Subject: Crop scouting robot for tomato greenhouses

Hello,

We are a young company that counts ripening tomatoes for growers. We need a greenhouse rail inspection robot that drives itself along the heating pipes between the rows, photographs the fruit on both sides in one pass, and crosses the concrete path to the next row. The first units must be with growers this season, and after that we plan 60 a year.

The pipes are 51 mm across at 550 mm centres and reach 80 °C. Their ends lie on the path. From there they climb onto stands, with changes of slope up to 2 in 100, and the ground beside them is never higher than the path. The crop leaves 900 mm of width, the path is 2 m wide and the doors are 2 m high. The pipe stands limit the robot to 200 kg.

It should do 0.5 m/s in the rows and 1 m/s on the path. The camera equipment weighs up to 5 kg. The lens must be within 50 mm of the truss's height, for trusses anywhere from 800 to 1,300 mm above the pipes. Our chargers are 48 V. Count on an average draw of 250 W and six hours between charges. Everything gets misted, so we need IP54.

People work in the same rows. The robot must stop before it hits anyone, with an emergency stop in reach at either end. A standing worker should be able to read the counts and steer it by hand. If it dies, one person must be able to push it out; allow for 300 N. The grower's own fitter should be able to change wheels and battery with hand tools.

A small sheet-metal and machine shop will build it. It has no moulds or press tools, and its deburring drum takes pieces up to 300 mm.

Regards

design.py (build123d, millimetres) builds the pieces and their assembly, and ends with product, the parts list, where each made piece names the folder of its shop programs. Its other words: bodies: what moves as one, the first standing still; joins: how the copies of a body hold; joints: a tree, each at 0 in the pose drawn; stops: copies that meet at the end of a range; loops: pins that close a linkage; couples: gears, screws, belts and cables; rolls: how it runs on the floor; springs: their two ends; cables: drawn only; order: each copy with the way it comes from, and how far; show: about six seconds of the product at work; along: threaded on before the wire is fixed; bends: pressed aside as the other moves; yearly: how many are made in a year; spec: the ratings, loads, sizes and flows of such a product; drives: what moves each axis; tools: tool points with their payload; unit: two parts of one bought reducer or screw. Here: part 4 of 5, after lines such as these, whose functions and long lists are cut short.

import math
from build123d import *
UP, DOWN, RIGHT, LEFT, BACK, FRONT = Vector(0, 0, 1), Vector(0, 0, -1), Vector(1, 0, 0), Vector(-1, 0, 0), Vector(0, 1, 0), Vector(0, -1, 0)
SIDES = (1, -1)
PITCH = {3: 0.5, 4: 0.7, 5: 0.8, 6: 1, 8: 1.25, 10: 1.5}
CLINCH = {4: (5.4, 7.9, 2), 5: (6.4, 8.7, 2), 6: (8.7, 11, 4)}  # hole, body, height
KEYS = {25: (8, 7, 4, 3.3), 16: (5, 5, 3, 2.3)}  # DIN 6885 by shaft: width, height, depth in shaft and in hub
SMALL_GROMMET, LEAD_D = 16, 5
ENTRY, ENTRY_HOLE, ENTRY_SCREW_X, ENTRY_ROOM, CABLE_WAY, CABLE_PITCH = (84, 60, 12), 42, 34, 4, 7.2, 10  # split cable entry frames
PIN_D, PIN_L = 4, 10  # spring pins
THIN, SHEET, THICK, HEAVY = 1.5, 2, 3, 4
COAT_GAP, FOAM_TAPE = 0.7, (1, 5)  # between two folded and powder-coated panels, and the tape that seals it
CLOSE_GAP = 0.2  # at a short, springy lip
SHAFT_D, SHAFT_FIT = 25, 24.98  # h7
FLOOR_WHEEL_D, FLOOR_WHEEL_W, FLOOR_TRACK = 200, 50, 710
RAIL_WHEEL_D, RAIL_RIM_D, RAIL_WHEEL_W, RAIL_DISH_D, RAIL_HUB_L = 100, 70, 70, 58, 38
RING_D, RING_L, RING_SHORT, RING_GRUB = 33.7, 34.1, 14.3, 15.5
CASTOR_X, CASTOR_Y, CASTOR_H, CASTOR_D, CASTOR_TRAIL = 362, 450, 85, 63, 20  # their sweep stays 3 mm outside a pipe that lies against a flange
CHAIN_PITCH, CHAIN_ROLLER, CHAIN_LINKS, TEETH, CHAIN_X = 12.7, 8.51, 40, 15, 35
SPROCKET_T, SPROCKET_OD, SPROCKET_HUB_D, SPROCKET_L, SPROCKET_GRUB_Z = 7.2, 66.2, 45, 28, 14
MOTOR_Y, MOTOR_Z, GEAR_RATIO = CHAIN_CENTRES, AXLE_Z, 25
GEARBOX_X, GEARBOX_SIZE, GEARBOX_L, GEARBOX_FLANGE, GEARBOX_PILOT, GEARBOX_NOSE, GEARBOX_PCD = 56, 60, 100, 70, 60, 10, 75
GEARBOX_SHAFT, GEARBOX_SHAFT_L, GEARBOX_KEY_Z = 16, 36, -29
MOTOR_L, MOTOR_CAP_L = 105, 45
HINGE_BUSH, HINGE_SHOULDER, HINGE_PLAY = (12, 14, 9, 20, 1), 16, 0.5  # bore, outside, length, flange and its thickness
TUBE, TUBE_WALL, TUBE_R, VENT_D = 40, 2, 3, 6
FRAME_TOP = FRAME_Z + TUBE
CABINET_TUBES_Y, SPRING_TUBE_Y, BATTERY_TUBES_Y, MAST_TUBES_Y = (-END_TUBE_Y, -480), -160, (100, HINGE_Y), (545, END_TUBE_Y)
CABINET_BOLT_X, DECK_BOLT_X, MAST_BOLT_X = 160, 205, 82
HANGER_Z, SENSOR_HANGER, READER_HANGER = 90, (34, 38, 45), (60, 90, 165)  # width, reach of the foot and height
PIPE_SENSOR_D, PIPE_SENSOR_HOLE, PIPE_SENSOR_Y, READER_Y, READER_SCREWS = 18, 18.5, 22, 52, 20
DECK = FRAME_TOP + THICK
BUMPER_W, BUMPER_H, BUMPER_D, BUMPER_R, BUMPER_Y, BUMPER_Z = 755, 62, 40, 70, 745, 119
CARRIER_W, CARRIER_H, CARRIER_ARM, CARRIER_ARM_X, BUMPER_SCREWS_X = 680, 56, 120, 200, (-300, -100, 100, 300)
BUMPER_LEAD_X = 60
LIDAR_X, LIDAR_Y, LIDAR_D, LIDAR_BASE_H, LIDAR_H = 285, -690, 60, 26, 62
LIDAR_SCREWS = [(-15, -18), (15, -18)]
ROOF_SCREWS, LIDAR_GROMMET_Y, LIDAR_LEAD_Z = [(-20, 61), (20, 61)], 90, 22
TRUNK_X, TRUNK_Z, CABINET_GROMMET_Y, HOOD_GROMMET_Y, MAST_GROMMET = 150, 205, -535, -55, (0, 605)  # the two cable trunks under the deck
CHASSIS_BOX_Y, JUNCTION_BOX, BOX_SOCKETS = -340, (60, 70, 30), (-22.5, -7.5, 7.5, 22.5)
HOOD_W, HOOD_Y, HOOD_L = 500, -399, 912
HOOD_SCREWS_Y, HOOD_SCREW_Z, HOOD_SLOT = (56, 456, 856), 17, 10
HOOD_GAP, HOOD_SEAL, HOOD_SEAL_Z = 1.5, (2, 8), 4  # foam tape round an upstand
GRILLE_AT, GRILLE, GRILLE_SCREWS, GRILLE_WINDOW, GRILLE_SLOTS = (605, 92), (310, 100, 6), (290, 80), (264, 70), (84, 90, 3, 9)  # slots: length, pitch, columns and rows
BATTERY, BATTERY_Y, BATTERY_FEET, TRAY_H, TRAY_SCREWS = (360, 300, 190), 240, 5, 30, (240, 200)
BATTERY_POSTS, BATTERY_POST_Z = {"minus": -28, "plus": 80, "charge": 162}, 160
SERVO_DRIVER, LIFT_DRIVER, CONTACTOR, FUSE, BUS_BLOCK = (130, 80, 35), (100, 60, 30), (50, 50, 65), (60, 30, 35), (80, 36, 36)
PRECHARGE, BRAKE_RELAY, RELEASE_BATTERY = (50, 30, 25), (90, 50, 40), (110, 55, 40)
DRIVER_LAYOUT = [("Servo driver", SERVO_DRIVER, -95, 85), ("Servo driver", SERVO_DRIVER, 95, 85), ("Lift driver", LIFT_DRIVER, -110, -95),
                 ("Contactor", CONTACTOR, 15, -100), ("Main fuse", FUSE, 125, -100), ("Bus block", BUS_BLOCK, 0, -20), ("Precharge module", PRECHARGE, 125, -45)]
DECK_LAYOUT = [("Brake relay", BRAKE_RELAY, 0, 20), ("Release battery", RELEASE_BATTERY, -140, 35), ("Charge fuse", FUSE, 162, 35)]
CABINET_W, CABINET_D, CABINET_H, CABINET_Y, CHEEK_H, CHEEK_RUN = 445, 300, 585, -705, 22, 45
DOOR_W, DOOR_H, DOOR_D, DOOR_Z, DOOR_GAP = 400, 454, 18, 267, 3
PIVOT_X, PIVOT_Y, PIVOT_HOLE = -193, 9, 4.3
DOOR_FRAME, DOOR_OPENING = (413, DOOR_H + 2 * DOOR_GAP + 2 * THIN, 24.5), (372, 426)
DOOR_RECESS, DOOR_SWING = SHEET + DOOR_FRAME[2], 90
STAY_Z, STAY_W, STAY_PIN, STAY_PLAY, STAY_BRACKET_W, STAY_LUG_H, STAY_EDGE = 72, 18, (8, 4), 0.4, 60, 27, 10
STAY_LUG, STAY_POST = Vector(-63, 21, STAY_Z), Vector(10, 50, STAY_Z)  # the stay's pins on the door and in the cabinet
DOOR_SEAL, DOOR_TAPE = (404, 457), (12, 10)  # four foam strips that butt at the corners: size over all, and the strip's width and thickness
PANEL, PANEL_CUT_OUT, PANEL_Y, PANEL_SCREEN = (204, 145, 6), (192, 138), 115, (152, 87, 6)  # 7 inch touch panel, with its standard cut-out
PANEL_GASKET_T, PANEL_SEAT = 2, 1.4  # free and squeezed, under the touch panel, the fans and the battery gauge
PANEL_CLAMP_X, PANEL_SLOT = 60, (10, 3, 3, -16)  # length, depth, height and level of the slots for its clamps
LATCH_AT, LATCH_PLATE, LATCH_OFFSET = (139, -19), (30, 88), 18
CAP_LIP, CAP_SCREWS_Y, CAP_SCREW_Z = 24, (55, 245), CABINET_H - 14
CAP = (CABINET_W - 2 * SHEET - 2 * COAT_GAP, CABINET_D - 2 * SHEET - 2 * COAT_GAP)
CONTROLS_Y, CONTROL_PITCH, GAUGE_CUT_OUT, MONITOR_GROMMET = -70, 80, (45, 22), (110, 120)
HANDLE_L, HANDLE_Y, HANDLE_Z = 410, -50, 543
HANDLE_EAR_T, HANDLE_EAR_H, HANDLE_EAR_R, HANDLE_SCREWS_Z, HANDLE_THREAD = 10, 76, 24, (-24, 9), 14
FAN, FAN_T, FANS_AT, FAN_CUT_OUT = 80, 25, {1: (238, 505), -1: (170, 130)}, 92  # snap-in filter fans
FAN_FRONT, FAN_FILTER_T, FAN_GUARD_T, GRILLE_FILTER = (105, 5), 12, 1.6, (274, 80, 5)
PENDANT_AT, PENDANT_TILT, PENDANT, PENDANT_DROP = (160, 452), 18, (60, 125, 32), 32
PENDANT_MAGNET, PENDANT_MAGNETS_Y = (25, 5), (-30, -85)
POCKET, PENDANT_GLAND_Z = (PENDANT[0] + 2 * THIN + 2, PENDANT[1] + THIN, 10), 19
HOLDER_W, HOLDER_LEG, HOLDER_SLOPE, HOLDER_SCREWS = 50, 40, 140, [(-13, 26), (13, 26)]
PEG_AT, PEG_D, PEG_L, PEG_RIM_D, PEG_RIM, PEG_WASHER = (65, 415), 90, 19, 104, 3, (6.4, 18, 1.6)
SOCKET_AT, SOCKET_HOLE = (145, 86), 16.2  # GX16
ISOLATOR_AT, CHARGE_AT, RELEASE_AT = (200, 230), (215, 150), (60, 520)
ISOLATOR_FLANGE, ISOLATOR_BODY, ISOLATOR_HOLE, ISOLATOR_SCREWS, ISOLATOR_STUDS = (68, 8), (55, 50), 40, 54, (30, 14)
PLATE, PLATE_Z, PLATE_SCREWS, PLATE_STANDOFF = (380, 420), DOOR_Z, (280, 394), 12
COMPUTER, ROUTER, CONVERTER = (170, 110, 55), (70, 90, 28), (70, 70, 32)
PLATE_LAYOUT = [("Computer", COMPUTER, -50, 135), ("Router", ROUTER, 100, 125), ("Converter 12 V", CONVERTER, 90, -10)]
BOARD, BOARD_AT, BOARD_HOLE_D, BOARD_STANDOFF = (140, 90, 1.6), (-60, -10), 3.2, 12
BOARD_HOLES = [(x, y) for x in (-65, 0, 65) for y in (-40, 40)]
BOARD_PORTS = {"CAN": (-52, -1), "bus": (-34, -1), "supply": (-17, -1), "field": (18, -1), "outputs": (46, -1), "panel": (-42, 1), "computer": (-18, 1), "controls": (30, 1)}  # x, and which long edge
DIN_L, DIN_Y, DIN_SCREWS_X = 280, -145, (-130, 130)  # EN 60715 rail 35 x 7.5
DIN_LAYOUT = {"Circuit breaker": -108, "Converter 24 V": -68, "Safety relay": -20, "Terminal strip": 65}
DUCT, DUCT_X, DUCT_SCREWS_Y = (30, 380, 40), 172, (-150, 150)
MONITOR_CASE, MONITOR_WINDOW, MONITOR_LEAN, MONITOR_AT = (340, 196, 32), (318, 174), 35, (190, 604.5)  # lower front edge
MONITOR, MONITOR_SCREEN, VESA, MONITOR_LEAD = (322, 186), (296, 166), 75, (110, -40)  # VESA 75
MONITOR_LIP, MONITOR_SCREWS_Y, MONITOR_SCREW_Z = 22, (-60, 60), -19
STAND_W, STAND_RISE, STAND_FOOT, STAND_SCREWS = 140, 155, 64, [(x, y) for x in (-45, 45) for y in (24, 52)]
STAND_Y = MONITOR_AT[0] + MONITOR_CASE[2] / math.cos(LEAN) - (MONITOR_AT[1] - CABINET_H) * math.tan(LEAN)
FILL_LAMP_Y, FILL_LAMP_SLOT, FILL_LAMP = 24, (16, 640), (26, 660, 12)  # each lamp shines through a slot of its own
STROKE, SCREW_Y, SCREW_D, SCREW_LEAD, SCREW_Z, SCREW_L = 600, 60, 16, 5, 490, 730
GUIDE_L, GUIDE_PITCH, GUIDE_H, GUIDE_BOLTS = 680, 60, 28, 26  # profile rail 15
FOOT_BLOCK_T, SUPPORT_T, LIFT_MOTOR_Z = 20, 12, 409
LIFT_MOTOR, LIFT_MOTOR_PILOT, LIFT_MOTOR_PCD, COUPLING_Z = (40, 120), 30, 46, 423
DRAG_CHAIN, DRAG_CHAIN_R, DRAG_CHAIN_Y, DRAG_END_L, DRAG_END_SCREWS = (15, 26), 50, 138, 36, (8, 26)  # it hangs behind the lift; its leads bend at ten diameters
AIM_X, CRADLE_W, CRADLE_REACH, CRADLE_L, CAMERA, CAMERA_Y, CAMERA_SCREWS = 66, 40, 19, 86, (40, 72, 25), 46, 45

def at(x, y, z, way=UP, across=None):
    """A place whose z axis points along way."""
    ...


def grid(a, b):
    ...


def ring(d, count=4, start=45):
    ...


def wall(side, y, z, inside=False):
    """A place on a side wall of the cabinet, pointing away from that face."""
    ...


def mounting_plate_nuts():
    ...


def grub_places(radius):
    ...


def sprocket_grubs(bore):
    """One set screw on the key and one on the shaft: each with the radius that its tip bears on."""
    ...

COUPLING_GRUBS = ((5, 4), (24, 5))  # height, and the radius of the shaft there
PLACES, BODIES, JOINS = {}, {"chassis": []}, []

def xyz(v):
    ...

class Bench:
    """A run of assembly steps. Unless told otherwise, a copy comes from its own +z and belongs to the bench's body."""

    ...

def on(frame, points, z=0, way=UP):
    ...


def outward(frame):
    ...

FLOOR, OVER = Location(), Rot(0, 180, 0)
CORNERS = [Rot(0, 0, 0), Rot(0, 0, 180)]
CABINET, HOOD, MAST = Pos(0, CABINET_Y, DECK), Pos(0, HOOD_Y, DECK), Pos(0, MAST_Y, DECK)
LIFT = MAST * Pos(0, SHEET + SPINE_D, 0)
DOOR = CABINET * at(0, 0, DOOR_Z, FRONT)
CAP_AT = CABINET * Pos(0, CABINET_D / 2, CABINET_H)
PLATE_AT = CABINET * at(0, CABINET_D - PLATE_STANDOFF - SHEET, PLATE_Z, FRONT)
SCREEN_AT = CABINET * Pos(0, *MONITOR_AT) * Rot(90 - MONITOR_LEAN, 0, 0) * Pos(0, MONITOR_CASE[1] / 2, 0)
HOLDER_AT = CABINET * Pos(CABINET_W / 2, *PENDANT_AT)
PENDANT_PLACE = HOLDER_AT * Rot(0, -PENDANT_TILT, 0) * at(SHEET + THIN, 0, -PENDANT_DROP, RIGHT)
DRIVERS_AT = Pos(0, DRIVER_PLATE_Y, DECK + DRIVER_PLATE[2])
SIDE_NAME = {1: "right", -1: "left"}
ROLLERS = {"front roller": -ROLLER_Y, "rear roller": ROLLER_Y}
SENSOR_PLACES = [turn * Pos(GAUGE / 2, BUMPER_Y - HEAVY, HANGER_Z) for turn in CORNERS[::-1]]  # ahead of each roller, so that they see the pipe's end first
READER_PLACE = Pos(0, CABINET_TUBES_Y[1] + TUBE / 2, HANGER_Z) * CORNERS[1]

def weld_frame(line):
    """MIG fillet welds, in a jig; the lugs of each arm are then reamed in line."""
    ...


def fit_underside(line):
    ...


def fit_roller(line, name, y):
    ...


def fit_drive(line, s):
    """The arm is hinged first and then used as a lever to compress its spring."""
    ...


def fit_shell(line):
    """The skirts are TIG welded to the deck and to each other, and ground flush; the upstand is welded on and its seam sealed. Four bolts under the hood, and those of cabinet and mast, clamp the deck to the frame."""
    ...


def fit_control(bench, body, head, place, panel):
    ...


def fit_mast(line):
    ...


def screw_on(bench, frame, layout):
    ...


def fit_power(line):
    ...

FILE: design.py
def build_mounting_plate():
    bench = Bench("mounting plate")
    plate = bench.put("Mounting plate", PLATE_AT)
    board = PLATE_AT * Pos(*BOARD_AT, BOARD_STANDOFF - SHEET)
    bench.put("Standoff M3x12", on(board, BOARD_HOLES, -BOARD_STANDOFF), BACK, join=("press", plate))
    bench.put("Clinch nut M4", on(PLATE_AT, mounting_plate_nuts(), -SHEET, DOWN), join=("press", plate))
    bench.put("Controller board", board)
    bench.put("Button screw M3x8", on(board, BOARD_HOLES, BOARD[2]))
    screw_on(bench, PLATE_AT, PLATE_LAYOUT)
    rail = bench.put("DIN rail", PLATE_AT * Pos(0, DIN_Y))
    bench.put("Wiring duct", on(PLATE_AT, [(s * DUCT_X, 0) for s in SIDES]))
    bench.put("Button screw M4x8", on(PLATE_AT, [(x, DIN_Y) for x in DIN_SCREWS_X], 1) + on(PLATE_AT, [(s * DUCT_X, y) for s in SIDES for y in DUCT_SCREWS_Y], 1.5), travel=60)
    for piece, x in DIN_LAYOUT.items():
        bench.put(piece, PLATE_AT * Pos(x, DIN_Y), join=("snap", rail))
    return bench


def build_cap():
    monitor, rear = Bench("monitor"), -MONITOR_CASE[2]
    stand, lip = CABINET * Pos(0, STAND_Y, CABINET_H), MONITOR_CASE[0] / 2 - 2 * THIN - CLOSE_GAP
    back = monitor.put("Monitor back", SCREEN_AT)
    monitor.put("Clinch nut M4", [SCREEN_AT * at(s * lip, y, MONITOR_SCREW_Z, LEFT * s) for s in SIDES for y in MONITOR_SCREWS_Y], join=("press", back))
    monitor.put("Monitor grommet", SCREEN_AT * at(*MONITOR_LEAD, rear, DOWN), join=("snap", back))
    JOINS.append([*monitor.unit([("Monitor", SCREEN_AT), ("Monitor screen", SCREEN_AT * Pos(0, 0, -2 * THIN))], outward(SCREEN_AT), 50), "glue"])
    foot = monitor.put("Monitor stand", stand, -outward(SCREEN_AT))
    monitor.put("Clinch nut M5", on(stand, STAND_SCREWS, THICK), join=("press", foot), path=[[0, 0, 10], [0, 120, 0]])
    monitor.put("Button screw M4x12", on(SCREEN_AT, grid(VESA, VESA), rear - THICK, DOWN))
    monitor.put("Monitor case", SCREEN_AT, travel=50)
    monitor.put("Button screw M4x8", [SCREEN_AT * at(s * MONITOR_CASE[0] / 2, y, MONITOR_SCREW_Z, RIGHT * s) for s in SIDES for y in MONITOR_SCREWS_Y])

    bench = Bench("cap")
    cap = bench.put("Cabinet cap", CAP_AT)
    bench.put("Clinch nut M4", [CABINET * at(s * (CAP[0] / 2 - SHEET), y, CAP_SCREW_Z, LEFT * s) for s in SIDES for y in CAP_SCREWS_Y], join=("press", cap))
    bench.put("Cap seal", CAP_AT * Pos(0, 0, -2 * FOAM_TAPE[1]), join=("glue", cap))
    bench.put("Cap grommet", CAP_AT * Pos(*MONITOR_GROMMET), join=("snap", cap))
    for k, body, head in ((-2, "Start button", "Start button cap"), (-1, "Joystick", "Joystick lever"), (1, "Mode selector", "Mode selector knob"), (2, "Stop button", "Stop button head")):
        fit_control(bench, body, head, CAP_AT * Pos(k * CONTROL_PITCH, CONTROLS_Y), SHEET)
    gauge = CAP_AT * Pos(0, CONTROLS_Y)
    JOINS.append([bench.unit([("Battery gauge", gauge), ("Gauge gasket", gauge * Pos(0, 0, PANEL_SEAT - PANEL_GASKET_T))], UP, 40)[0], cap, "snap"])
    bench.mount(monitor, UP, 60)
    bench.put("Button screw M5x8", on(stand, STAND_SCREWS, -SHEET, DOWN))
    return bench


def build_door():
    bench, latch = Bench("door"), DOOR * Pos(*LATCH_AT)
    panel, pin = DOOR * Pos(0, PANEL_Y, PANEL_SEAT), CABINET * Pos(STAY_LUG)
    door = bench.put("Door", DOOR, body="door")
    bench.put("Stay lug", pin, BACK, body="door", join=("weld", door))
    bench.put("Door stay", CABINET * at(*STAY_LUG, UP, STAY_POST - STAY_LUG), body="door stay")
    bench.put("Shoulder screw", pin, travel=20, body="door")
    bench.put("Lock nut M6", pin * at(0, 0, -HEAVY, DOWN), body="door", path=[[0, 0, -12], [0, 40, 0]])
    bench.put("Panel gasket", DOOR * Pos(0, PANEL_Y), body="door")
    JOINS.append([*bench.unit([("Touch panel", panel, "door"), ("Touch screen", panel * Pos(0, PANEL_SCREEN[2], PANEL[2] - 2), "door")], FRONT, 50), "glue"])
    edge = (PANEL_CUT_OUT[1] - 1) / 2
    clamps = [panel * turn * Pos(s * PANEL_CLAMP_X, edge, PANEL_SLOT[3]) for turn in CORNERS for s in SIDES]
    for clamp in clamps:
        bench.put("Panel clamp", clamp, Plane(clamp).y_dir, 20, "door")
    bench.put("Cap screw M4x20", [clamp * at(0, 6, -PANEL_SLOT[3] - PANEL_SEAT - SHEET - 20, DOWN) for clamp in clamps], body="door")
    bench.put("Latch", latch, body="door")
    bench.put("Ring nut", latch * at(0, 0, -SHEET, DOWN), body="door")
    return bench


def fit_cabinet(line):
    """Shell, floor, back, door frame and the stay's post are TIG welded; the cap is screwed on over foam tape, and the floor's seam is sealed."""
    # Controls, sockets and latch have their own seals, and screws through the walls a sealing washer; these are left out
    bench, stay = Bench("cabinet"), CABINET * Pos(STAY_POST)
    shell = bench.put("Cabinet shell", CABINET)
    frame = bench.put("Door frame", CABINET * at(0, DOOR_RECESS, DOOR_Z, BACK), travel=320, join=("weld", shell))
    floor = bench.put("Cabinet floor", CABINET, DOWN, join=("weld", shell))
    back = bench.put("Cabinet back", CABINET, BACK, join=("weld", shell, floor))
    bench.put("Stay post", stay, join=("weld", frame, floor), path=[[0, 40, 0], [0, 0, 620]])
    pivots = [CABINET * at(PIVOT_X, PIVOT_Y, DOOR_Z + s * DOOR_FRAME[1] / 2, UP * s) for s in SIDES]
    bench.put("Clinch nut M5", [p * at(0, 0, -THIN, DOWN) for p in pivots], join=("press", frame))
    bench.put("Clinch nut M4", [CABINET * wall(1, PENDANT_AT[0] + y, PENDANT_AT[1] + z, True) for y, z in HOLDER_SCREWS], join=("press", shell))
    bench.put("Clinch nut M6", CABINET * wall(1, *PEG_AT, True), join=("press", shell))
    bench.put("Standoff M6x12", [CABINET * at(x, CABINET_D, PLATE_Z + z, FRONT) for x, z in grid(*PLATE_SCREWS)], BACK, join=("press", back))
    ledge, (seal_x, seal_z) = CABINET * at(0, DOOR_RECESS - THIN, DOOR_Z, FRONT), [(side - DOOR_TAPE[0]) / 2 for side in DOOR_SEAL]
    bench.put("Door side seal", on(ledge, [(s * seal_x, 0) for s in SIDES]), join=("glue", frame))
    bench.put("Door cross seal", [ledge * at(0, s * seal_z, 0, UP, BACK) for s in SIDES], join=("glue", frame))

    handle, ear_x = Bench("handle"), (HANDLE_L + HANDLE_EAR_T) / 2
    tube = handle.put("Handle", CABINET * at(0, HANDLE_Y, HANDLE_Z, RIGHT))
    ears = [handle.put("Handle ear", CABINET * at(s * ear_x, HANDLE_Y, HANDLE_Z, RIGHT), RIGHT * s, join=("weld", tube)) for s in SIDES]
    bench.mount(handle, FRONT, 40)
    bench.put("Button screw M6x12", [CABINET * at(s * ear_x, SHEET, HANDLE_Z + z, BACK) for s in SIDES for z in HANDLE_SCREWS_Z])
    bench.mount(build_mounting_plate(), path=[[0, -5, 0], [0, 0, 600]])
    bench.put("Button screw M6x12", on(PLATE_AT, grid(*PLATE_SCREWS)))
    for s, (y, z) in FANS_AT.items():
        front = CABINET * at(s * CABINET_W / 2, y, z, RIGHT * s, BACK * s)
        rear = front * at(0, 0, -FAN_FILTER_T, DOWN)
        inside = rear * Pos(0, 0, FAN_T)
        fan = rear if s > 0 else inside * OVER  # the lower fan blows in, the upper one out
        gasket = front * Pos(0, 0, PANEL_SEAT - PANEL_GASKET_T)
        JOINS.append([bench.unit([("Fan filter", front), ("Fan gasket", gasket), ("Fan", fan), ("Fan rotor", fan), ("Fan guard", inside)], RIGHT * s, 60)[0], shell, "snap"])
    isolator = CABINET * wall(1, *ISOLATOR_AT) * Pos(0, 0, -SHEET)
    bench.unit([("Isolator", isolator), ("Isolator knob", isolator)], path=[[-100, 0, 0], [0, -300, 0]])
    bench.put("Button screw M4x8", on(isolator, grid(ISOLATOR_SCREWS, ISOLATOR_SCREWS), SHEET))
    fit_control(bench, "Brake release switch", None, CABINET * wall(1, *RELEASE_AT), SHEET)
    fit_control(bench, "Charge socket", "Charge socket cap", CABINET * wall(1, *CHARGE_AT), SHEET)
    bench.put("Pendant socket", CABINET * wall(1, *SOCKET_AT), LEFT)
    bench.put("Socket nut", CABINET * wall(1, *SOCKET_AT))
    bench.mount(build_door(), FRONT, 150)
    bench.put("Door washer", pivots[1] * at(0, 0, -THIN - CLINCH[5][2], DOWN), FRONT)
    bench.put("Pivot screw", pivots, travel=120)  # with thread locker
    bench.put("Shoulder screw", stay, travel=560)
    bench.put("Lock nut M6", stay * at(0, 0, -HEAVY, DOWN), path=[[0, 0, -15], [0, 70, 0], [0, 0, 620]])
    bench.put("Latch tongue", DOOR * Pos(*LATCH_AT), body="latch", path=[[0, 100, 0], [0, 0, 400]])
    line.mount(bench, UP, 100)
    for y, inward in zip(CABINET_TUBES_Y, (20, -65)):
        line.put("Flange bolt M10x25", [at(s * CABINET_BOLT_X, y, DECK + HEAVY) for s in SIDES], path=[[0, 0, 35], [0, inward, 0], [0, 0, 620]])
    line.mount(build_cap(), UP, 100)
    JOINS.extend([*seam, "glue"] for seam in ((floor, "Deck-1"), *[(ear, shell) for ear in ears]))  # beads of polyurethane sealant, which only seal
    line.put("Button screw M4x8", [CABINET * wall(s, y, CAP_SCREW_Z) for s in SIDES for y in CAP_SCREWS_Y])

    bench = Bench("pendant holder")
    holder = bench.put("Pendant holder", HOLDER_AT, RIGHT)
    pocket = bench.put("Pendant pocket", PENDANT_PLACE * Pos(0, -POCKET[1] / 2 - 1, -THIN) * OVER, outward(PENDANT_PLACE), join=("weld", holder))
    line.mount(bench, RIGHT, 60)
    line.put("Button screw M4x8", [HOLDER_AT * at(SHEET, y, z, RIGHT) for y, z in HOLDER_SCREWS])
    line.put("Cord peg", CABINET * wall(1, *PEG_AT))
    line.put("Peg washer", CABINET * wall(1, *PEG_AT) * Pos(0, 0, PEG_L))
    line.put("Button screw M6x30", CABINET * wall(1, *PEG_AT) * Pos(0, 0, PEG_L + PEG_WASHER[2]), travel=50)
    width, length, depth = PENDANT
    parts = [("Pendant", Pos()), ("Pendant stop", Pos(0, -22, depth)), ("Pendant knob", Pos(0, -66, depth)), ("Pendant knob", Pos(0, -96, depth)),
             ("Pendant gland", at(0, -length, PENDANT_GLAND_Z, FRONT)), ("Pendant switch", at(-width / 2, -36, depth / 2, LEFT))]
    bench = Bench("pendant")
    pendant = bench.unit([(piece, PENDANT_PLACE * p) for piece, p in parts], outward(PENDANT_PLACE), 60)[0]
    magnets = bench.put("Pendant magnet", on(PENDANT_PLACE, [(0, y) for y in PENDANT_MAGNETS_Y]), -outward(PENDANT_PLACE), join=("glue", pendant))
    JOINS.extend([magnet, pocket, "magnet"] for magnet in magnets)
    line.mount(bench, outward(PENDANT_PLACE), 60)
    line.put("Pendant plug", CABINET * wall(1, *SOCKET_AT))


def fit_hood(line):
    """TIG welded along its edges."""
    bench, inside = Bench("hood"), HOOD_W / 2 - SHEET
    top = bench.put("Hood top", HOOD)
    sides = {s: bench.put("Hood side", HOOD * at(s * (inside + SHEET / 2) - SHEET / 2, 0, 0, RIGHT), RIGHT * s, join=("weld", top)) for s in SIDES}
    for s, side in sides.items():
        grille = HOOD * at(s * HOOD_W / 2, *GRILLE_AT, RIGHT * s, BACK * s)
        bench.put("Clinch nut M4", on(grille, grid(*GRILLE_SCREWS), -SHEET, DOWN), join=("press", side))
        bench.put("Grille filter", grille * at(0, 0, -SHEET, DOWN), join=("glue", side))
        bench.put("Grille", grille)
        bench.put("Button screw M4x12", on(grille, grid(*GRILLE_SCREWS), GRILLE[2]))
    line.mount(bench, path=[[0, 0, 245], [-700, 0, 0]])
    line.put("Button screw M5x10", [HOOD * at(s * HOOD_W / 2, y, HOOD_SCREW_Z, RIGHT * s) for s in SIDES for y in HOOD_SCREWS_Y])


LINE = Bench()
weld_frame(LINE)
fit_underside(LINE)
for roller in ROLLERS.items():
    fit_roller(LINE, *roller)
for drive_side in SIDES:
    fit_drive(LINE, drive_side)
fit_shell(LINE)
fit_mast(LINE)
fit_power(LINE)
fit_cabinet(LINE)
fit_hood(LINE)


# The pieces

BLUE, BLACK, GREY, ZINC, ALU = "#134a86 paint", "#17181a paint", "#9a9da2 plastic", "zinc steel", "aluminium"
DARK = "#1b1c1f plastic"
S235, DC01, AL5052, AL6061 = "mild steel S235", "steel DC01", "aluminium 5052-H32", "aluminium 6061-T6"
MADE = [
    (S235, BLACK, "Side tube", "Cross tube", "Cabinet tube", "Battery tube", "Mast tube", "Frame boss", "Bearing post", "Castor post", "Bearing pad", "Castor pad", "Hinge lug", "Spring pad"),
    (S235, BLACK, "Bumper carrier", "Sensor hanger", "Reader hanger", "Cable hoop"),
    (S235, BLUE, "Cabinet floor", "Stay lug", "Stay post", "Lidar post"),
    (S235, ZINC, "Motor bracket", "End washer", "Door stay", "Hinge bar"),
    (DC01, BLUE, "Lidar roof", "Cabinet shell", "Cabinet back", "Door frame", "Door", "Cabinet cap", "Monitor case", "Monitor back"),
    (DC01, BLACK, "Chain guard", "Guard side", "Pendant holder", "Pendant pocket"),
    ("galvanised steel DX51D", ZINC, "Bearing retainer"),
    (AL5052, BLUE, "Deck", "Side skirt", "End skirt", "Wheel cover", "Hood rail", "Hood sill", "Hood top", "Hood side"),
    (AL5052, BLUE, "Mast shell", "Mast cover", "Mast cap", "Mast cap side", "Monitor stand", "Mast foot"),
    (AL5052, BLACK, "Camera cradle"),
    (AL5052, ALU, "Battery tray", "Battery strap", "Driver plate", "Mounting plate", "Right gusset", "Left gusset", "Chain hanger", "Chain bracket"),
    (AL6061, "#f1f1ee paint", "Handle", "Handle ear"),
    (AL6061, BLACK, "Roller tube"),
    (AL6061, ALU, "Swing arm", "Bearing packer", "Spring guide", "Spine", "Screw foot", "Screw head", "Lift motor mount", "Nut block", "Carriage plate"),
    ("spring steel", BLACK, "Arm spring"),
    ("steel C45", ZINC, "Drive shaft", "Roller shaft"),
    ("stainless steel 304", "stainless steel", "Lock sleeve"),
    ("PA6", "#d9d5c8 plastic", "Flanged wheel"),
    ("acetal (POM)", DARK, "Cord peg", "Cable comb"),
    ("acrylic", "clear", "Window"),
    ("FR4", "green", "Controller board"),
]


def thread(d, start, end, male=False, pitch=None):
    return {"male": male, "d": d, "pitch": pitch or PITCH[d], "from": xyz(start), "to": xyz(end)}


def tapped(d, points, z0, z1):
    return [thread(d, (x, y, z0), (x, y, z1)) for x, y in points]


def axial(d, z0, z1, male=True, pitch=None):
    return [thread(d, (0, 0, z0), (0, 0, z1), male, pitch)]


def bought(name, material, finish, grams, threads=None, **words):
    return {"bought": name, "material": material, "finish": finish, "grams": grams, **({"threads": threads} if threads else {}), **words}


def control(name, finish=DARK, grams=30):
    return bought(name, "PA6", finish, grams, axial(22, -14, 0, pitch=1.5))


def sprocket(bore, grams):
    threads = [thread(6, v * SPROCKET_HUB_D / 2 + UP * SPROCKET_GRUB_Z, v * r + UP * SPROCKET_GRUB_Z) for v, r in sprocket_grubs(bore)]
    return bought(f"sprocket 08B-1, {TEETH} teeth, bore {bore}, keyway {KEYS[bore][0]}", "steel C45", "steel", grams, threads)


GEARED_SERVO = "servo motor 48 V 400 W 1.27 N m 3000 rpm with brake 24 V 7 W, encoder and planetary gearbox 25:1 on taper roller bearings, 3.2 kN radial"
LIFT_SERVO = "servo motor 48 V 100 W 0.32 N m 3000 rpm with brake and encoder"
PILLOW_BLOCK = "UCP205 housed ball bearing, sealed, 25 bore, 14 kN"
CASTOR = f"plate castor with a {CASTOR_D} mm polyurethane wheel, {CASTOR_H} high, 75 kg"
FLOOR_WHEEL = f"drive wheel {FLOOR_WHEEL_D} x {FLOOR_WHEEL_W}, polyurethane 80 Shore A cast on aluminium, bore 25 H7 with keyway, 400 kg"
RAIL_WHEEL = f"drive wheel {RAIL_WHEEL_D} x {RAIL_WHEEL_W}, polyurethane 92 Shore A for 110 C cast on aluminium, bore 25 H7 with keyway, 300 kg"
SAFETY_EDGE = "safety bumper 755 x 62 x 40 with contact strip round both corners, 8.2 kOhm end resistor, 24 V"
LIDAR = "2D safety lidar scanner 360 degrees, 24 V 4 W, switched protective fields to 2 m on two outputs, Ethernet"
TOUCH_PANEL = "7 inch touch panel 24 V 4 W, RS-485"
MONITOR_NAME = "13.3 inch monitor 12 V 8 W, USB-C, VESA 75, IP65"
LATCH = "flush quarter-turn cabinet latch 88 x 30"
HAND_PENDANT = "wired hand pendant 24 V, CAN, with two-channel emergency stop"
TOWER_LAMP = "LED tower lamp 24 V 3 W, red and green, with buzzer"
GUIDE = f"profile rail and carriage 15, standard, {GUIDE_L} long, 11.4 kN"
BALL_SCREW = f"ball screw and nut 16 x 5, thread {SCREW_L} long, 13.5 kN"
CAMERA_NAME = "passive stereo and colour camera, Gigabit Ethernet, PoE 48 V 5 W"
FILL_LAMP_NAME = f"LED light bar 24 V 12 W, {FILL_LAMP[1]} long, with trigger input, IP65"
FAN_NAME = f"snap-in filter fan with louvres and guard, cut-out {FAN_CUT_OUT} x {FAN_CUT_OUT}, 24 V 2.4 W, 25 m3/h, IP54"
STOP, START = "one-piece mushroom emergency stop 24 V 3 A, two NC contacts, IP65", "one-piece metal start button 24 V 3 A, two NO contacts, green, IP65"
JOYSTICK, SELECTOR = "joystick switch 22 mm, 4 ways, spring return", "one-piece metal mode switch 24 V 3 A, three positions, IP65"
BATTERY_GAUGE = "battery gauge 24 V, snap-in 45 x 22, with gasket, IP65"
ISOLATOR = "battery isolator switch 58 V 200 A, flange 68 x 68, two M8 studs, IP65"
CHARGE_SOCKET = "charge socket 58 V 20 A, two poles and a pilot contact, with sealing cap, IP67"
SCREWS = {"Button screw": "ISO7380", "Cap screw": "ISO4762", "Set screw": "ISO4026", "Clinch nut": "CLINCH", "Standoff": "STANDOFF", "Lock nut": "ISO7040"}
BOUGHT = {
    **{piece: {"bought": f"{standard} {piece.split()[-1]}", "finish": "stainless steel"} for piece in PLACES for kind, standard in SCREWS.items() if piece.startswith(kind)},
    **{f"Flange bolt M10x{n}": bought(f"hex flange bolt M10 x {n}, class 8.8, zinc plated, serrated, DIN 6921", "steel", ZINC, g, axial(10, 0, -n)) for n, g in ((20, 29), (25, 32), (35, 38), (45, 44))},
    **{f"Key {b}x{h}x{n}": bought(f"parallel key DIN6885 A {b} x {h} x {n}, steel C45", "steel C45", "bright steel", g) for b, h, n, g in ((8, 7, 20, 8), (8, 7, 25, 10), (8, 7, 40, 17), (5, 5, 25, 5))},
    **{f"{where} grommet": bought(f"slit rubber grommet for a {SMALL_GROMMET} mm hole, {t} mm panel, bore {leads * LEAD_D}", "rubber", "black rubber", 1.5, flexible=True)
       for where, t, leads in (("Lidar", THICK, 2), ("Post", HEAVY, 2), ("Cap", SHEET, 1), ("Monitor", THIN, 1))},
    **{piece: bought(f"slotted spring pin ISO 8752, {PIN_D} x {PIN_L}", "spring steel", "blackened spring steel", 0.6) for piece in ("Stop pin", "Locating pin")},
    "Cable entry": bought("half of a split cable entry frame {} x {}, with slit inserts for 8 cables, IP54".format(*ENTRY[:2]), "PA6", DARK, 28),
    "Hood seal": bought("self-adhesive EPDM foam tape {} x {}, 2.8 m".format(*HOOD_SEAL), "foam", "black", 7, flexible=True),
    **{f"{where} seal": bought("self-adhesive EPDM foam tape {} x {}, {} m".format(*FOAM_TAPE, metres), "foam", "black", 1, flexible=True) for where, metres in (("Cover", 1.25), ("Cap", 1.5), ("Mast", 0.9))},
    **{f"Door {part} seal": bought("self-adhesive EPDM foam strip {} x {}, {} m".format(*DOOR_TAPE, metres), "foam", "black", grams) for part, metres, grams in (("side", 0.46, 8), ("cross", 0.38, 7))},
    "Grille": bought("louvred vent {} x {}, splash proof".format(*GRILLE[:2]), "ABS", DARK, 150),
    "Tube plug": bought(f"ribbed tube plug {TUBE} x {TUBE}, wall {TUBE_WALL}", "HDPE", DARK, 8),
    "Circlip": bought("shaft circlip DIN 471 10 x 1, groove 9.6 x 1.1", "spring steel", "blackened spring steel", 0.4),
    "Peg washer": bought("large or penny washer ISO7093 M6, 18 x 1.6, zinc steel", "mild steel", ZINC, 2.8),
    "Pillow block": bought(PILLOW_BLOCK, "cast iron", "#2f5d4a paint", 715),
    "Pillow block ring": bought(PILLOW_BLOCK, "bearing steel 100Cr6", "bright steel", 86, [thread(6, a.position, b.position) for a, b in zip(grub_places(RING_D / 2), grub_places(SHAFT_D / 2))]),
    "Floor wheel hub": bought(FLOOR_WHEEL, "aluminium", ALU, 1150),
    "Tyre": bought(FLOOR_WHEEL, "polyurethane rubber", "black rubber", 520),
    "Rail wheel hub": bought(RAIL_WHEEL, "aluminium", ALU, 450),
    "Rail tread": bought(RAIL_WHEEL, "polyurethane rubber", "black rubber", 340),
    "Hinge bush": bought("flanged plain bush 12 x 14 x 9, flange 20, plastic", "filled pa6 with solid lubricant", "dark grey plastic", 0.77),
    "Hinge screw": bought(f"shoulder screw 12 x {HINGE_SHOULDER}, M10, ISO 7379, 12.9, zinc flake ISO 10683", "alloy steel 12.9", "zinc flake steel", 37, axial(10, 0, -16)),
    "Wheel sprocket": sprocket(SHAFT_D, 303),
    "Motor sprocket": sprocket(GEARBOX_SHAFT, 375),
    "Chain": bought(f"drive chain 08B, {CHAIN_LINKS} links with a connecting link, 18 kN", "steel", "grey steel", 356),
    "Gearbox": bought(GEARED_SERVO, "steel", "steel", 1150, tapped(5, ring(GEARBOX_PCD), 0, 12)),
    "Gearbox output": bought(GEARED_SERVO, "steel", "bright steel", 450),
    "Drive motor": bought(GEARED_SERVO, "aluminium", BLACK, 950),
    "Drive rotor": bought(GEARED_SERVO, "steel", "bright steel", 450),
    "Drive encoder": bought(GEARED_SERVO, "aluminium", "#8c1d18 paint", 300),
    "Castor plate": bought(CASTOR, "zinc steel", ZINC, 140),
    "Castor fork": bought(CASTOR, "zinc steel", ZINC, 165),
    "Castor wheel": bought(CASTOR, "polyurethane on nylon", "grey", 65),
    "Bumper": bought(SAFETY_EDGE, "foam", "#f5b81e plastic", 450),
    "Bumper rail": bought(SAFETY_EDGE, "aluminium", ALU, 450, [thread(6, (x, 0, 0), (x, -12, 0)) for x in BUMPER_SCREWS_X]),
    "Pipe sensor": bought("inductive proximity sensor M18, 24 V, 16 mm range", "brass", "nickel", 55, axial(PIPE_SENSOR_D, -24, 22, pitch=1)),
    "Sensor nut": bought("panel nut M18 x 1", "brass", "nickel", 8, axial(PIPE_SENSOR_D, 0, 4, False, 1)),
    "Tag reader": bought("RFID tag reader 24 V 2 W, CAN", "PBT", "#d9a400 plastic", 220, tapped(4, [(0, s * READER_SCREWS) for s in SIDES], 0, -10)),
    "Lidar base": bought(LIDAR, "aluminium", "#e3e5e8 paint", 110, tapped(3, LIDAR_SCREWS, 0, 8)),
    "Lidar head": bought(LIDAR, "PC", "#0d4f5e plastic", 60),
    "Junction box": bought("sensor junction box 24 V, eight sockets, 24-core trunk, IP67", "PA6", GREY, 140),
    "Battery": bought("LiFePO4 battery pack 48 V 40 Ah with BMS protection, thermistor and two lifting handles", "steel", "#2b2d31 paint", 20000),
    "Servo driver": bought("servo driver 48 V 15 A, 40 A peak, CAN, two-channel safe torque off, brake output with its own 24 V input", "aluminium", BLACK, 420),
    "Lift driver": bought("servo driver 48 V 5 A, 12 A peak, CAN, two-channel safe torque off, brake output with its own 24 V input", "aluminium", BLACK, 220),
    "Contactor": bought("DC contactor 48 V 100 A, coil 24 V, with mirror contact", "PA6", DARK, 330),
    "Main fuse": bought("fuse holder with fuse 58 V 60 A", "PA6", "#b3261e plastic", 80),
    "Charge fuse": bought("fuse holder with fuse 58 V 25 A", "PA6", "#b3261e plastic", 80),
    "Precharge module": bought("precharge module 48 V, 22 Ohm 50 W, closes a 24 V contactor coil at 90 %", "aluminium", ALU, 70),
    "Brake relay": bought("safety contact module 24 V, two force-guided relays 6 A, with brake release input", "PA6", "#e8c31c plastic", 150),
    "Release battery": bought("standby battery 24 V 1.5 Ah with charger, protection and thermistor", "ABS", DARK, 420),
    "Bus block": bought("power distribution block 100 A, two poles, with blade fuses 58 V: 25 A, 25 A and 7.5 A", "PA6", GREY, 150),
    "Computer": bought("fanless vision computer 12 V 50 W, with two PoE ports of 15 W", "aluminium", "#3a3d42 paint", 1200),
    "Router": bought("4G and Wi-Fi router with Ethernet ports, 12 V 5 W", "steel", "#55595f paint", 240),
    "Converter 12 V": bought("DC-DC converter 48 V to 12 V 10 A", "aluminium", ALU, 280),
    "Converter 24 V": bought("DC-DC converter 48 V to 24 V 5 A, DIN rail", "PC", GREY, 380),
    "Circuit breaker": bought("circuit breaker 2-pole DC 10 A, DIN rail", "PA6", "#e8e8e4 plastic", 210),
    "Safety relay": bought("configurable two-channel safety relay 24 V, with inputs for stop buttons, scanners and 8.2 kOhm strips, DIN rail", "PA6", "#e8c31c plastic", 260),
    "Terminal strip": bought("double-deck terminal strip, 40 ways, 20 A, DIN rail", "PA6", GREY, 230),
    "DIN rail": bought(f"DIN rail 35 x 7.5, {DIN_L} long", "zinc steel", ZINC, 90),
    "Wiring duct": bought(f"slotted wiring duct 30 x 40, {DUCT[1]} long", "PVC", GREY, 65),
    "Fan": bought(FAN_NAME, "PBT-GF30", DARK, 44),
    "Fan guard": bought(FAN_NAME, "steel", "chrome", 14),
    "Fan rotor": bought(FAN_NAME, "PBT-GF30", DARK, 30),
    "Fan filter": bought(FAN_NAME, "ABS", DARK, 70),
    "Fan gasket": bought(FAN_NAME, "foam", "black", 1, flexible=True),
    "Grille filter": bought("filter mat G3, self-adhesive edge, {} x {} x {}".format(*GRILLE_FILTER), "foam", "black", 4),
    "Touch panel": bought(TOUCH_PANEL, "ABS", "#2c2b30 plastic", 480),
    "Touch screen": bought(TOUCH_PANEL, "glass", "#a9b0cc plastic", 35),
    "Panel gasket": bought(f"foam gasket for a 7 inch touch panel, {PANEL_GASKET_T} thick", "foam", "black", 1, flexible=True),
    "Shoulder screw": bought("shoulder screw M6, shoulder {} x {}".format(*STAY_PIN), "stainless steel 304", "stainless steel", 9, axial(6, 0, -12)),
    "Cable clip": bought("self-adhesive cable clip 16 x 16, for cables to 5 mm", "PA6", DARK, 1),
    "Panel clamp": bought("mounting bracket for touch panels, M4", "steel", ZINC, 9, tapped(4, [(0, 6)], -4, 4)),
    "Monitor": bought(MONITOR_NAME, "aluminium", "#3c4468 paint", 1100, tapped(4, grid(VESA, VESA), THIN - MONITOR_CASE[2], THIN - MONITOR_CASE[2] + 9)),
    "Monitor screen": bought(MONITOR_NAME, "glass", "#cfdaf6 plastic", 120),
    "Latch": bought(LATCH, "zinc", "chrome", 110, axial(22, -14, 0, pitch=1.5)),
    "Latch tongue": bought(LATCH, "steel", ZINC, 40),
    "Pivot screw": bought("hinge pivot screw M5 with 4 mm pin", "stainless steel 304", "stainless steel", 3, axial(5, 0, -3.5)),
    "Door washer": bought("nylon washer 4.3 x 9 x 1", "PA6", "white plastic", 0.1),
    "Ring nut": bought("panel ring nut M22 x 1.5", "PA6", GREY, 3, axial(22, 0, 6, False, 1.5)),
    "Stop button": control(STOP),
    "Stop button head": bought(STOP, "PA6", "#c81e1e plastic", 14),
    "Start button": control(START, "chrome"),
    "Start button cap": bought(START, "PC", "#2f9c78 plastic", 4),
    "Joystick": control(JOYSTICK, "chrome"),
    "Joystick lever": bought(JOYSTICK, "PA6", DARK, 8),
    "Mode selector": control(SELECTOR, "chrome"),
    "Mode selector knob": bought(SELECTOR, "PA6", DARK, 5),
    "Isolator": bought(ISOLATOR, "PA6", DARK, 190, tapped(4, grid(ISOLATOR_SCREWS, ISOLATOR_SCREWS), 0, -ISOLATOR_FLANGE[1])),
    "Isolator knob": bought(ISOLATOR, "PA6", DARK, 12),
    "Brake release switch": control("flush latching push switch 24 V 3 A, one NO and two NC contacts, IP65", "chrome"),
    "Charge socket": control(CHARGE_SOCKET),
    "Charge socket cap": bought(CHARGE_SOCKET, "rubber", "black rubber", 5),
    "Battery gauge": bought(BATTERY_GAUGE, "ABS", DARK, 25),
    "Gauge gasket": bought(BATTERY_GAUGE, "foam", "black", 0.1, flexible=True),
    "Pendant socket": bought("round panel socket, rear mounted, M16, 8 pins, 5 A", "zinc", "nickel", 12, axial(16, -SHEET, 10, pitch=1)),
    "Socket nut": bought("panel nut M16 x 1", "brass", "nickel", 1.3, axial(16, 0, 2, False, 1)),

    "Pendant plug": bought("round cable plug with M16 coupling ring, 8 contacts, 5 A", "zinc", BLACK, 20, axial(16, 4, 10, False, 1)),
    "Pendant": bought(HAND_PENDANT, "ABS", "#e6e4ee plastic", 210),
    "Pendant magnet": {"bought": "MAGNET {}x{}".format(*PENDANT_MAGNET)},
    "Pendant stop": bought(HAND_PENDANT, "PA6", "#dd4422 plastic", 8),
    "Pendant knob": bought(HAND_PENDANT, "PA6", DARK, 4),
    "Pendant gland": bought(HAND_PENDANT, "PA6", DARK, 5),
    "Pendant switch": bought(HAND_PENDANT, "PA6", DARK, 2),
    "Lamp base": control(TOWER_LAMP, "#e4e4e2 plastic", 90),
    "Lamp green tier": bought(TOWER_LAMP, "PC", "#0b8068 plastic", 30),
    "Lamp red tier": bought(TOWER_LAMP, "PC", "#e8322e plastic", 30),
    "Lamp buzzer": bought(TOWER_LAMP, "ABS", "#ece6d2 plastic", 18),
    "Antenna": bought("rubber whip antenna 2.4 GHz and 4G, SMA bulkhead", "brass", DARK, 25, axial(6.35, -12, 0, pitch=0.706)),
    "Antenna nut": bought("SMA panel nut 1/4-36", "brass", "brass", 0.4, axial(6.35, 0, 2, False, 0.706)),
    "Climate probe": control("temperature, humidity and light sensor 24 V, RS-485", "#e4e4e2 plastic"),
    "Guide rail": bought(GUIDE, "bearing steel", "ground steel", 985),
    "Guide carriage": bought(GUIDE, "bearing steel", "ground steel", 180, tapped(4, grid(GUIDE_BOLTS, GUIDE_BOLTS), GUIDE_H, GUIDE_H - 5)),
    "Ball screw": bought(BALL_SCREW, "bearing steel", "bright steel", 1110, axial(SCREW_D, 0, SCREW_L, pitch=SCREW_LEAD) + axial(12, -36, -22, pitch=1)),
    "Ball nut": bought(BALL_SCREW, "bearing steel", "grey steel", 220, axial(SCREW_D, -10, 40, False, SCREW_LEAD)),
    "Screw lock nut": {"bought": "ISO4035 M12x1"},
    **{f"{kind} bearing {part} ring": {"bought": f"BEARING {number}"} for kind, number in (("Fixed", 6001), ("Free", 6000)) for part in ("inner", "outer")},
    "Lift motor": bought(LIFT_SERVO, "aluminium", BLACK, 480, tapped(4, ring(LIFT_MOTOR_PCD), 0, 9)),
    "Lift rotor": bought(LIFT_SERVO, "steel", "bright steel", 170),
    "Coupling": bought("jaw coupling 25 x 30, bores 8 and 10, 5 N m", "aluminium", ALU, 30, [thread(4, (0, 12.5, z), (0, r, z)) for z, r in COUPLING_GRUBS]),
    "Buffer": bought("rubber stop buffer 15 x 15 with M4 stud", "rubber on steel", "black rubber", 5, axial(4, 0, -10)),
    "Limit switch": bought("inductive limit sensor 24 V, factor 1, 5 mm range on aluminium", "PBT", "#d9a400 plastic", 20),
    "Camera": bought(CAMERA_NAME, "aluminium", ALU, 120, tapped(3, [(0, s * CAMERA_SCREWS / 2) for s in SIDES], 0, 6)),
    "Camera front": bought(CAMERA_NAME, "glass", DARK, 8),
    "Fill lamp": bought(FILL_LAMP_NAME, "aluminium", ALU, 170),
    "Fill lamp lens": bought(FILL_LAMP_NAME, "PC", "white plastic", 30),
    "Chain end": bought("end link with tie comb for an energy chain {} x {}, radius {}, 0.9 m long".format(*DRAG_CHAIN, DRAG_CHAIN_R), "PA6-GF30", DARK, 8),
    "Aim knob": bought("star knob 25, M5x10 stud, DIN 6336", "steel", DARK, 8, axial(5, 0, -10)),
}


# Cables

_ = None
RED, JET, SIGNAL, DATA, ORANGE = "#b8261c rubber", "black rubber", "#7d8085 rubber", "#2b62b8 rubber", "#e06a14 rubber"
COMPUTER_SOCKETS = PLATE_LAYOUT[0][3] + COMPUTER[1] / 2 + 5  # they face up, with room for the plugs


def cable(d, finish, *corners):
    """A run through corners that are rounded to four diameters. _ keeps a coordinate; a body's name holds for the corners after it."""
    # cores, lugs, plugs and ties are left out
    body, points, bodies = "chassis", [], []
    for corner in corners:
        if isinstance(corner, str):
            body = corner
        else:
            points.append(Vector(*[tuple(points[-1])[k] if c is None else c for k, c in enumerate(corner)]))
            bodies.append(body)
    legs = [b - a for a, b in zip(points, points[1:])]
    turns = [0, *[math.tan(math.radians(a.get_angle(b)) / 2) for a, b in zip(legs, legs[1:])], 0]
    room = [(leg.length - 0.5) / max(a + b, 0.001) for leg, a, b in zip(legs, turns, turns[1:])]
    through = [(bodies[0], points[0], legs[0])]
    for k in range(1, len(legs)):
        setback = turns[k] * min(4 * d, room[k - 1], room[k])
        through += [(bodies[k], points[k] + leg.normalized() * side * setback, leg) for side, leg in ((-1, legs[k - 1]), (1, legs[k]))]
    through.append((bodies[-1], points[-1], legs[-1]))
    return {"d": d, "finish": finish, "through": [[body, xyz(p), xyz(way.normalized())] for body, p, way in through]}


def plate(x, up, out):
    """A corner over the mounting plate."""
    return x, None if out is None else PLATE_AT.position.Y - out, None if up is None else PLATE_AT.position.Z + up


def port(name, out=0, beside=0):
    """The mouth of a terminal block of the controller board, or a corner in front of it."""
    x, edge = BOARD_PORTS[name]
    return plate(BOARD_AT[0] + x + beside, BOARD_AT[1] + edge * (BOARD[1] / 2 + out), BOARD_STANDOFF + 4)


def mast(x, y, up):
    return x, y, None if up is None else DECK + up


def from_cabinet(s, out, up, height):
    """Down from that height in the cabinet into a lane of the trunk on side s."""
    return (s * (TRUNK_X + out), CABINET_GROMMET_Y + up, height), (_, _, TRUNK_Z + up)


def to_hood(up, height):
    return (_, HOOD_GROMMET_Y - up, _), (_, _, height)


def to_mast(s, out, up, height):
    return (_, MAST_GROMMET[1] + out, _), (s * (up + 2 * CABLE_PITCH), _, _), mast(_, _, height)


def down_duct(s, x, out, top, low):
    """Down the wiring duct on side s, and forward at that height over the floor."""
    return plate(s * x, top, out), (_, _, DECK + low), (s * 190, -515, _)


def power_cables():
    posts = {name: (x, BATTERY_Y - BATTERY[1] / 2 - 12, DECK + SHEET + BATTERY_POST_Z) for name, x in BATTERY_POSTS.items()}
    top = {piece: floor + size[2] + 6 for floor, layout in ((DRIVERS_AT.position.Z, DRIVER_LAYOUT), (DECK, DECK_LAYOUT)) for piece, size, *place in layout}
    (pitch, stud), level = ISOLATOR_STUDS, DECK + ISOLATOR_AT[1]
    tip, live, switched = CABINET_W / 2 - SHEET - ISOLATOR_BODY[1] - stud, *[CABINET_Y + ISOLATOR_AT[0] - s * pitch / 2 for s in SIDES]
    return [
        cable(7, RED, posts["plus"], (_, 40, _), (105, -330, _), (_, _, top["Main fuse"])),
        cable(7, RED, (tip + 6, live, level - 4), (_, _, 440), *from_cabinet(1, 5, 15, 380), *to_hood(15, 375), (145, -330, _), (_, _, top["Main fuse"])),
        cable(7, RED, (tip + 6, switched, level - 4), (_, _, 460), *from_cabinet(1, -5, 15, 380), *to_hood(15, 400), (29, -330, _), (_, _, top["Contactor"])),
        cable(7, RED, (1, -330, top["Contactor"]), (_, _, 385), (28, -250, _), (_, _, top["Bus block"])),
        cable(7, JET, posts["minus"], (_, -250, _), (_, _, top["Bus block"])),
        *[cable(3, RED, (x, -295, 297), (_, -308, _), (_, _, height), (stud_x, _, _), (_, -324, top["Contactor"] - 3)) for x, height, stud_x in ((113, 360, 29), (137, 366, 1))],
        cable(7, ORANGE, (CABINET_W / 2 - 28, CABINET_Y + CHARGE_AT[0], DECK + CHARGE_AT[1]), (172, _, _), (_, _, 380), *from_cabinet(1, 15, 15, 335), *to_hood(15, 360), (182, 35, _), (_, _, top["Charge fuse"])),
        cable(7, ORANGE, (142, 35, top["Charge fuse"]), (_, _, 350), (posts["charge"][0], _, 390), (_, _, posts["charge"][2]), posts["charge"]),
        *[cable(7, ORANGE, (s * BUS_BLOCK[0] / 2, -240, 302), (s * 95, _, _), (_, -190, _)) for s in SIDES],
        cable(5, ORANGE, (-BUS_BLOCK[0] / 2, -260, 299.5), (-80, _, _), (_, -290, _)),
        cable(5, RED, (tip, switched, level), (128, _, _), (_, _, 292), (-99, -470, _), plate(_, -210, 40), plate(_, DIN_Y - 40, _)),
        cable(5, JET, plate(-117, DIN_Y - 40, 40), (_, _, 325), *from_cabinet(-1, 5, 15, 305), *to_hood(15, 360), (-10, -250, _), (_, _, top["Bus block"])),
        cable(5, ORANGE, plate(-100, DIN_Y + 40, 42), plate(_, -78, _), plate(-62, _, _), plate(_, DIN_Y + 45, _)),
        cable(5, ORANGE, plate(-116, DIN_Y + 40, 42), plate(_, -68, _), plate(70, _, _), plate(110, _, 16), plate(_, -50, _)),
        cable(4, SIGNAL, plate(-55, DIN_Y - 45, 24), plate(_, -218, _), plate(37, _, _), plate(_, DIN_Y - 28, _)),
        cable(4, SIGNAL, port("supply"), plate(_, DIN_Y + 45, _)),
        cable(4, ORANGE, plate(70, 30, 16), plate(_, 48, _), plate(52, 72, _), plate(_, 232, _), plate(22, _, 27.5), plate(_, COMPUTER_SOCKETS, _)),
        cable(4, ORANGE, plate(110, 30, 16), plate(_, 42, _), plate(114, 58, 14), plate(_, 75, _)),
    ]


def drive_cables():
    sockets_z, lift_socket = MOTOR_Z + GEARBOX_SIZE / 2 + 8, LIFT_MOTOR_Z - LIFT_MOTOR[1] - 8
    power_x, encoder_x = GEARBOX_X + GEARBOX_L + MOTOR_L - 15, GEARBOX_X + GEARBOX_L + MOTOR_L + MOTOR_CAP_L - 20
    return [
        *[cable(d, finish, (s * x, -100, 302), (_, HOOD_GROMMET_Y + back, 310), (s * (TRUNK_X + 15), _, _), (_, _, 212), (s * (socket + 25), _, _), (_, 40, _),
                side + " arm", (s * socket, 110, 195), (_, MOTOR_Y, _), (_, _, sockets_z))
          for s, side in SIDE_NAME.items() for d, finish, x, back, socket in ((7, ORANGE, 95, 5, power_x), (6, SIGNAL, 55, 15, encoder_x))],
        *[cable(5, finish, (x, -360, 299.5), (_, -385, _), (_, _, height), (s * (TRUNK_X - 5), HOOD_GROMMET_Y - 5, _), (_, _, TRUNK_Z - 15), *to_mast(s, -5, -15, 170),
                mast(s * 10, LIFT.position.Y + SCREW_Y, 240), mast(_, _, lift_socket)) for s, finish, x, height in ((-1, ORANGE, -140, 385), (1, SIGNAL, -110, 455))],
        cable(5, DATA, port("CAN"), port("CAN", 18), plate(-138, -95, _), plate(_, -160, 30), (_, _, 345), *from_cabinet(-1, -5, 15, 310), *to_hood(15, 302), (_, -100, _)),
        cable(5, DATA, (-55, -190, 302), (_, -212, _), (55, _, _), (_, -190, _)),
        cable(5, DATA, (-137, -190, 301), (_, -290, _)),
    ]


def stop_cables():
    """From the buttons to the safety relay, and on by the brake relay to drivers and contactor."""
    controls_y, under_cap, low = CAP_AT.position.Y + CONTROLS_Y, DECK + CABINET_H - 42, DECK + BRAKE_RELAY[2] / 2
    return [
        cable(5, SIGNAL, (2 * CONTROL_PITCH, controls_y, under_cap), (_, _, 770), (-10, -530, 750), plate(_, -60, _), plate(_, _, 65), plate(_, DIN_Y + 50, _)),
        cable(4, SIGNAL, (6 - 2 * CONTROL_PITCH, controls_y, under_cap), (_, _, 770), (-30, -540, 740), plate(_, -60, _), plate(_, _, 65), plate(_, DIN_Y + 50, _)),
        cable(5, SIGNAL, (CABINET_W / 2 - 42, CABINET_Y + RELEASE_AT[0], DECK + RELEASE_AT[1]), (140, _, _), (101, -540, 730), plate(_, -85, _), plate(_, _, 25), plate(_, DIN_Y + 28, _)),
        cable(3, SIGNAL, (CABINET_W / 2 - 28, CABINET_Y + CHARGE_AT[0] + 7, DECK + CHARGE_AT[1]), (140, _, _), (_, _, 350), plate(85, _, 28), plate(_, DIN_Y - 28, _)),
        cable(7, SIGNAL, plate(-8, DIN_Y - 50, 60), plate(_, -222, _), plate(24, _, 26), plate(_, DIN_Y - 28, _)),
        cable(6, SIGNAL, plate(-30, DIN_Y - 50, 60), (_, _, 305), (TRUNK_X - 15, CABINET_GROMMET_Y + 15, _), (_, _, TRUNK_Z + 15), *to_hood(15, 338), (90, -20, _), (_, 70, low + 12), (30, _, low), (_, 50, _)),
        cable(4, RED, (-100, 67.5, low), (_, 81, _), (-30, _, _), (_, 50, _)),
        *[cable(4, SIGNAL, (s * 10, -10, low), (_, -40, _), (_, -75, 302), (_, -120, _), (s * 25, _, _)) for s in SIDES],
        cable(4, SIGNAL, (-30, -10, low), (_, -30, _), (_, _, 335), (-110, -268, _), (_, _, 299.5), (_, -290, _)),
        cable(4, SIGNAL, (30, -10, low), (_, -30, _), (_, _, 345), (137, -235, _), (_, _, 297), (_, -255, _)),
        cable(4, SIGNAL, (113, -255, 297), (_, -240, _), (_, _, 330), (65, -265, _), (_, -320, _), (40, _, _)),
    ]


def control_cables():
    controls_y, under_cap = CAP_AT.position.Y + CONTROLS_Y, DECK + CABINET_H
    monitor = SCREEN_AT * Pos(*MONITOR_LEAD, THIN - MONITOR_CASE[2] + 18)
    panel_edge = DECK + DOOR_Z + PANEL_Y - (PANEL_CUT_OUT[1] - 1) / 2
    fans = {s: (s * (CABINET_W / 2 - FAN_FILTER_T - FAN_T / 2), CABINET_Y + y - 25 * s, DECK + z - FAN / 2) for s, (y, z) in FANS_AT.items()}
    return [
        *[cable(4, SIGNAL, (k * CONTROL_PITCH, controls_y, under_cap - (42 if k else 20)), (_, _, 780), (port("controls", 0, 9 * k + 5)[0], -510, 760), plate(_, 50, _), port("controls", 15, 9 * k + 5), port("controls", 0, 9 * k + 5))
          for k in (-2, -1, 0, 1)],
        cable(4, SIGNAL, port("field"), port("field", 30), plate(29, _, _), plate(_, DIN_Y + 28, _)),
        cable(4, SIGNAL, port("outputs"), port("outputs", 22), plate(45, _, _), plate(_, DIN_Y + 28, _)),
        cable(5, DATA, port("bus"), port("bus", 18), plate(-60, _, 28), plate(61, _, _), plate(_, DIN_Y + 28, _)),
        cable(4, DATA, port("computer"), port("computer", 25), plate(_, _, 72), plate(-74, 240, _), plate(_, _, 27.5), plate(_, COMPUTER_SOCKETS, _)),
        # the touch panel's lead hangs in a loop beside the hinge, and stays slack with the door on its stay
        cable(4, SIGNAL, port("panel"), port("panel", 15), plate(_, _, 70), (-155, -672, 570), "door", (-180, -652, 400), (-110, -685, _), (-20, _, 500), (_, _, panel_edge)),
        cable(5, JET, monitor.position, (monitor * Pos(0, 0, -40)).position, (MONITOR_GROMMET[0], CAP_AT.position.Y + MONITOR_GROMMET[1], under_cap + 12), (_, _, 810), plate(-26, 255, 27.5), plate(_, COMPUTER_SOCKETS, _)),
        cable(5, DATA, plate(-2, COMPUTER_SOCKETS, 27.5), plate(_, 242, _), plate(72, _, 14), plate(_, 175, _)),
        cable(3, JET, fans[1], (_, _, 700), (_, -545, 660), (_, _, 440), (_, -470, 330), plate(109, _, 20), plate(_, DIN_Y - 28, _)),
        cable(3, JET, fans[-1], (_, _, 335), (-150, -462, _), plate(-80, -212, 55), plate(_, DIN_Y - 45, _)),
        cable(5, SIGNAL, (CABINET_W / 2 - 9, CABINET_Y + SOCKET_AT[0], DECK + SOCKET_AT[1]), (93, _, _), plate(_, -205, 20), plate(_, DIN_Y - 28, _)),
    ]


def sensor_cables():
    box, level, pipe_top, (a, b, c, d) = CHASSIS_BOX_Y, FRAME_TOP - JUNCTION_BOX[2] / 2, HANGER_Z + 32, BOX_SOCKETS
    front, rear = box - JUNCTION_BOX[1] / 2 - 5, box + JUNCTION_BOX[1] / 2 + 5
    pipes = [(place * Pos(0, -PIPE_SENSOR_Y)).position for place in SENSOR_PLACES]
    reader = (READER_PLACE * Pos(0, -READER_Y - 40, -13)).position
    lidar = lambda s, beside: ((_, s * (LIDAR_Y + LIDAR_GROMMET_Y), _), (s * LIDAR_X + beside, _, _), (_, _, DECK + LIDAR_LEAD_Z), (_, s * (LIDAR_Y + LIDAR_D / 2), _))
    return [
        cable(7, SIGNAL, plate(77, DIN_Y - 28, 20), (_, _, 320), *from_cabinet(1, -15, 5, _), (_, -425, _), (d, _, level), (_, front, _)),
        cable(5, JET, (b, front, level), (_, -402, _), (BUMPER_LEAD_X, -440, 205), (_, -715, _), (_, _, BUMPER_Z), (_, -BUMPER_Y, _)),
        cable(5, JET, (a, rear, level), (_, -270, _), (-125, _, 219), (_, 500, _), (-BUMPER_LEAD_X, 570, _), (_, 715, _), (_, _, BUMPER_Z), (_, BUMPER_Y, _)),
        cable(5, JET, (a, front, level), (_, -402, _), (-60, -440, 205), (_, pipes[0].Y, _), (pipes[0].X, _, _), (_, _, pipe_top)),
        cable(5, JET, (d, rear, level), (_, -270, _), (125, _, 219), (_, 500, _), (60, 570, _), (_, 670, _), (_, pipes[1].Y, 205), (pipes[1].X, _, _), (_, _, pipe_top)),
        cable(5, JET, (c, rear, level), (_, -275, _), (0, _, reader.Z), reader),
        cable(4, JET, (c, front, level), (_, -400, _), (75, -435, 205), *lidar(1, -2.2)),
        cable(4, JET, (b, rear, level), (_, -260, _), (-125, _, 210), (_, 565, _), *lidar(-1, 2.2)),
        cable(4, DATA, plate(114, 175, 14), plate(_, 218, _), *down_duct(1, 172, 10, 218, 24), *from_cabinet(1, 15, -15, _), *lidar(1, 2.2)),
        cable(4, DATA, plate(86, 175, 14), plate(_, 226, 10), *down_duct(-1, 164, 10, 226, 24), *from_cabinet(-1, 15, -15, _), *lidar(-1, -2.2)),
    ]
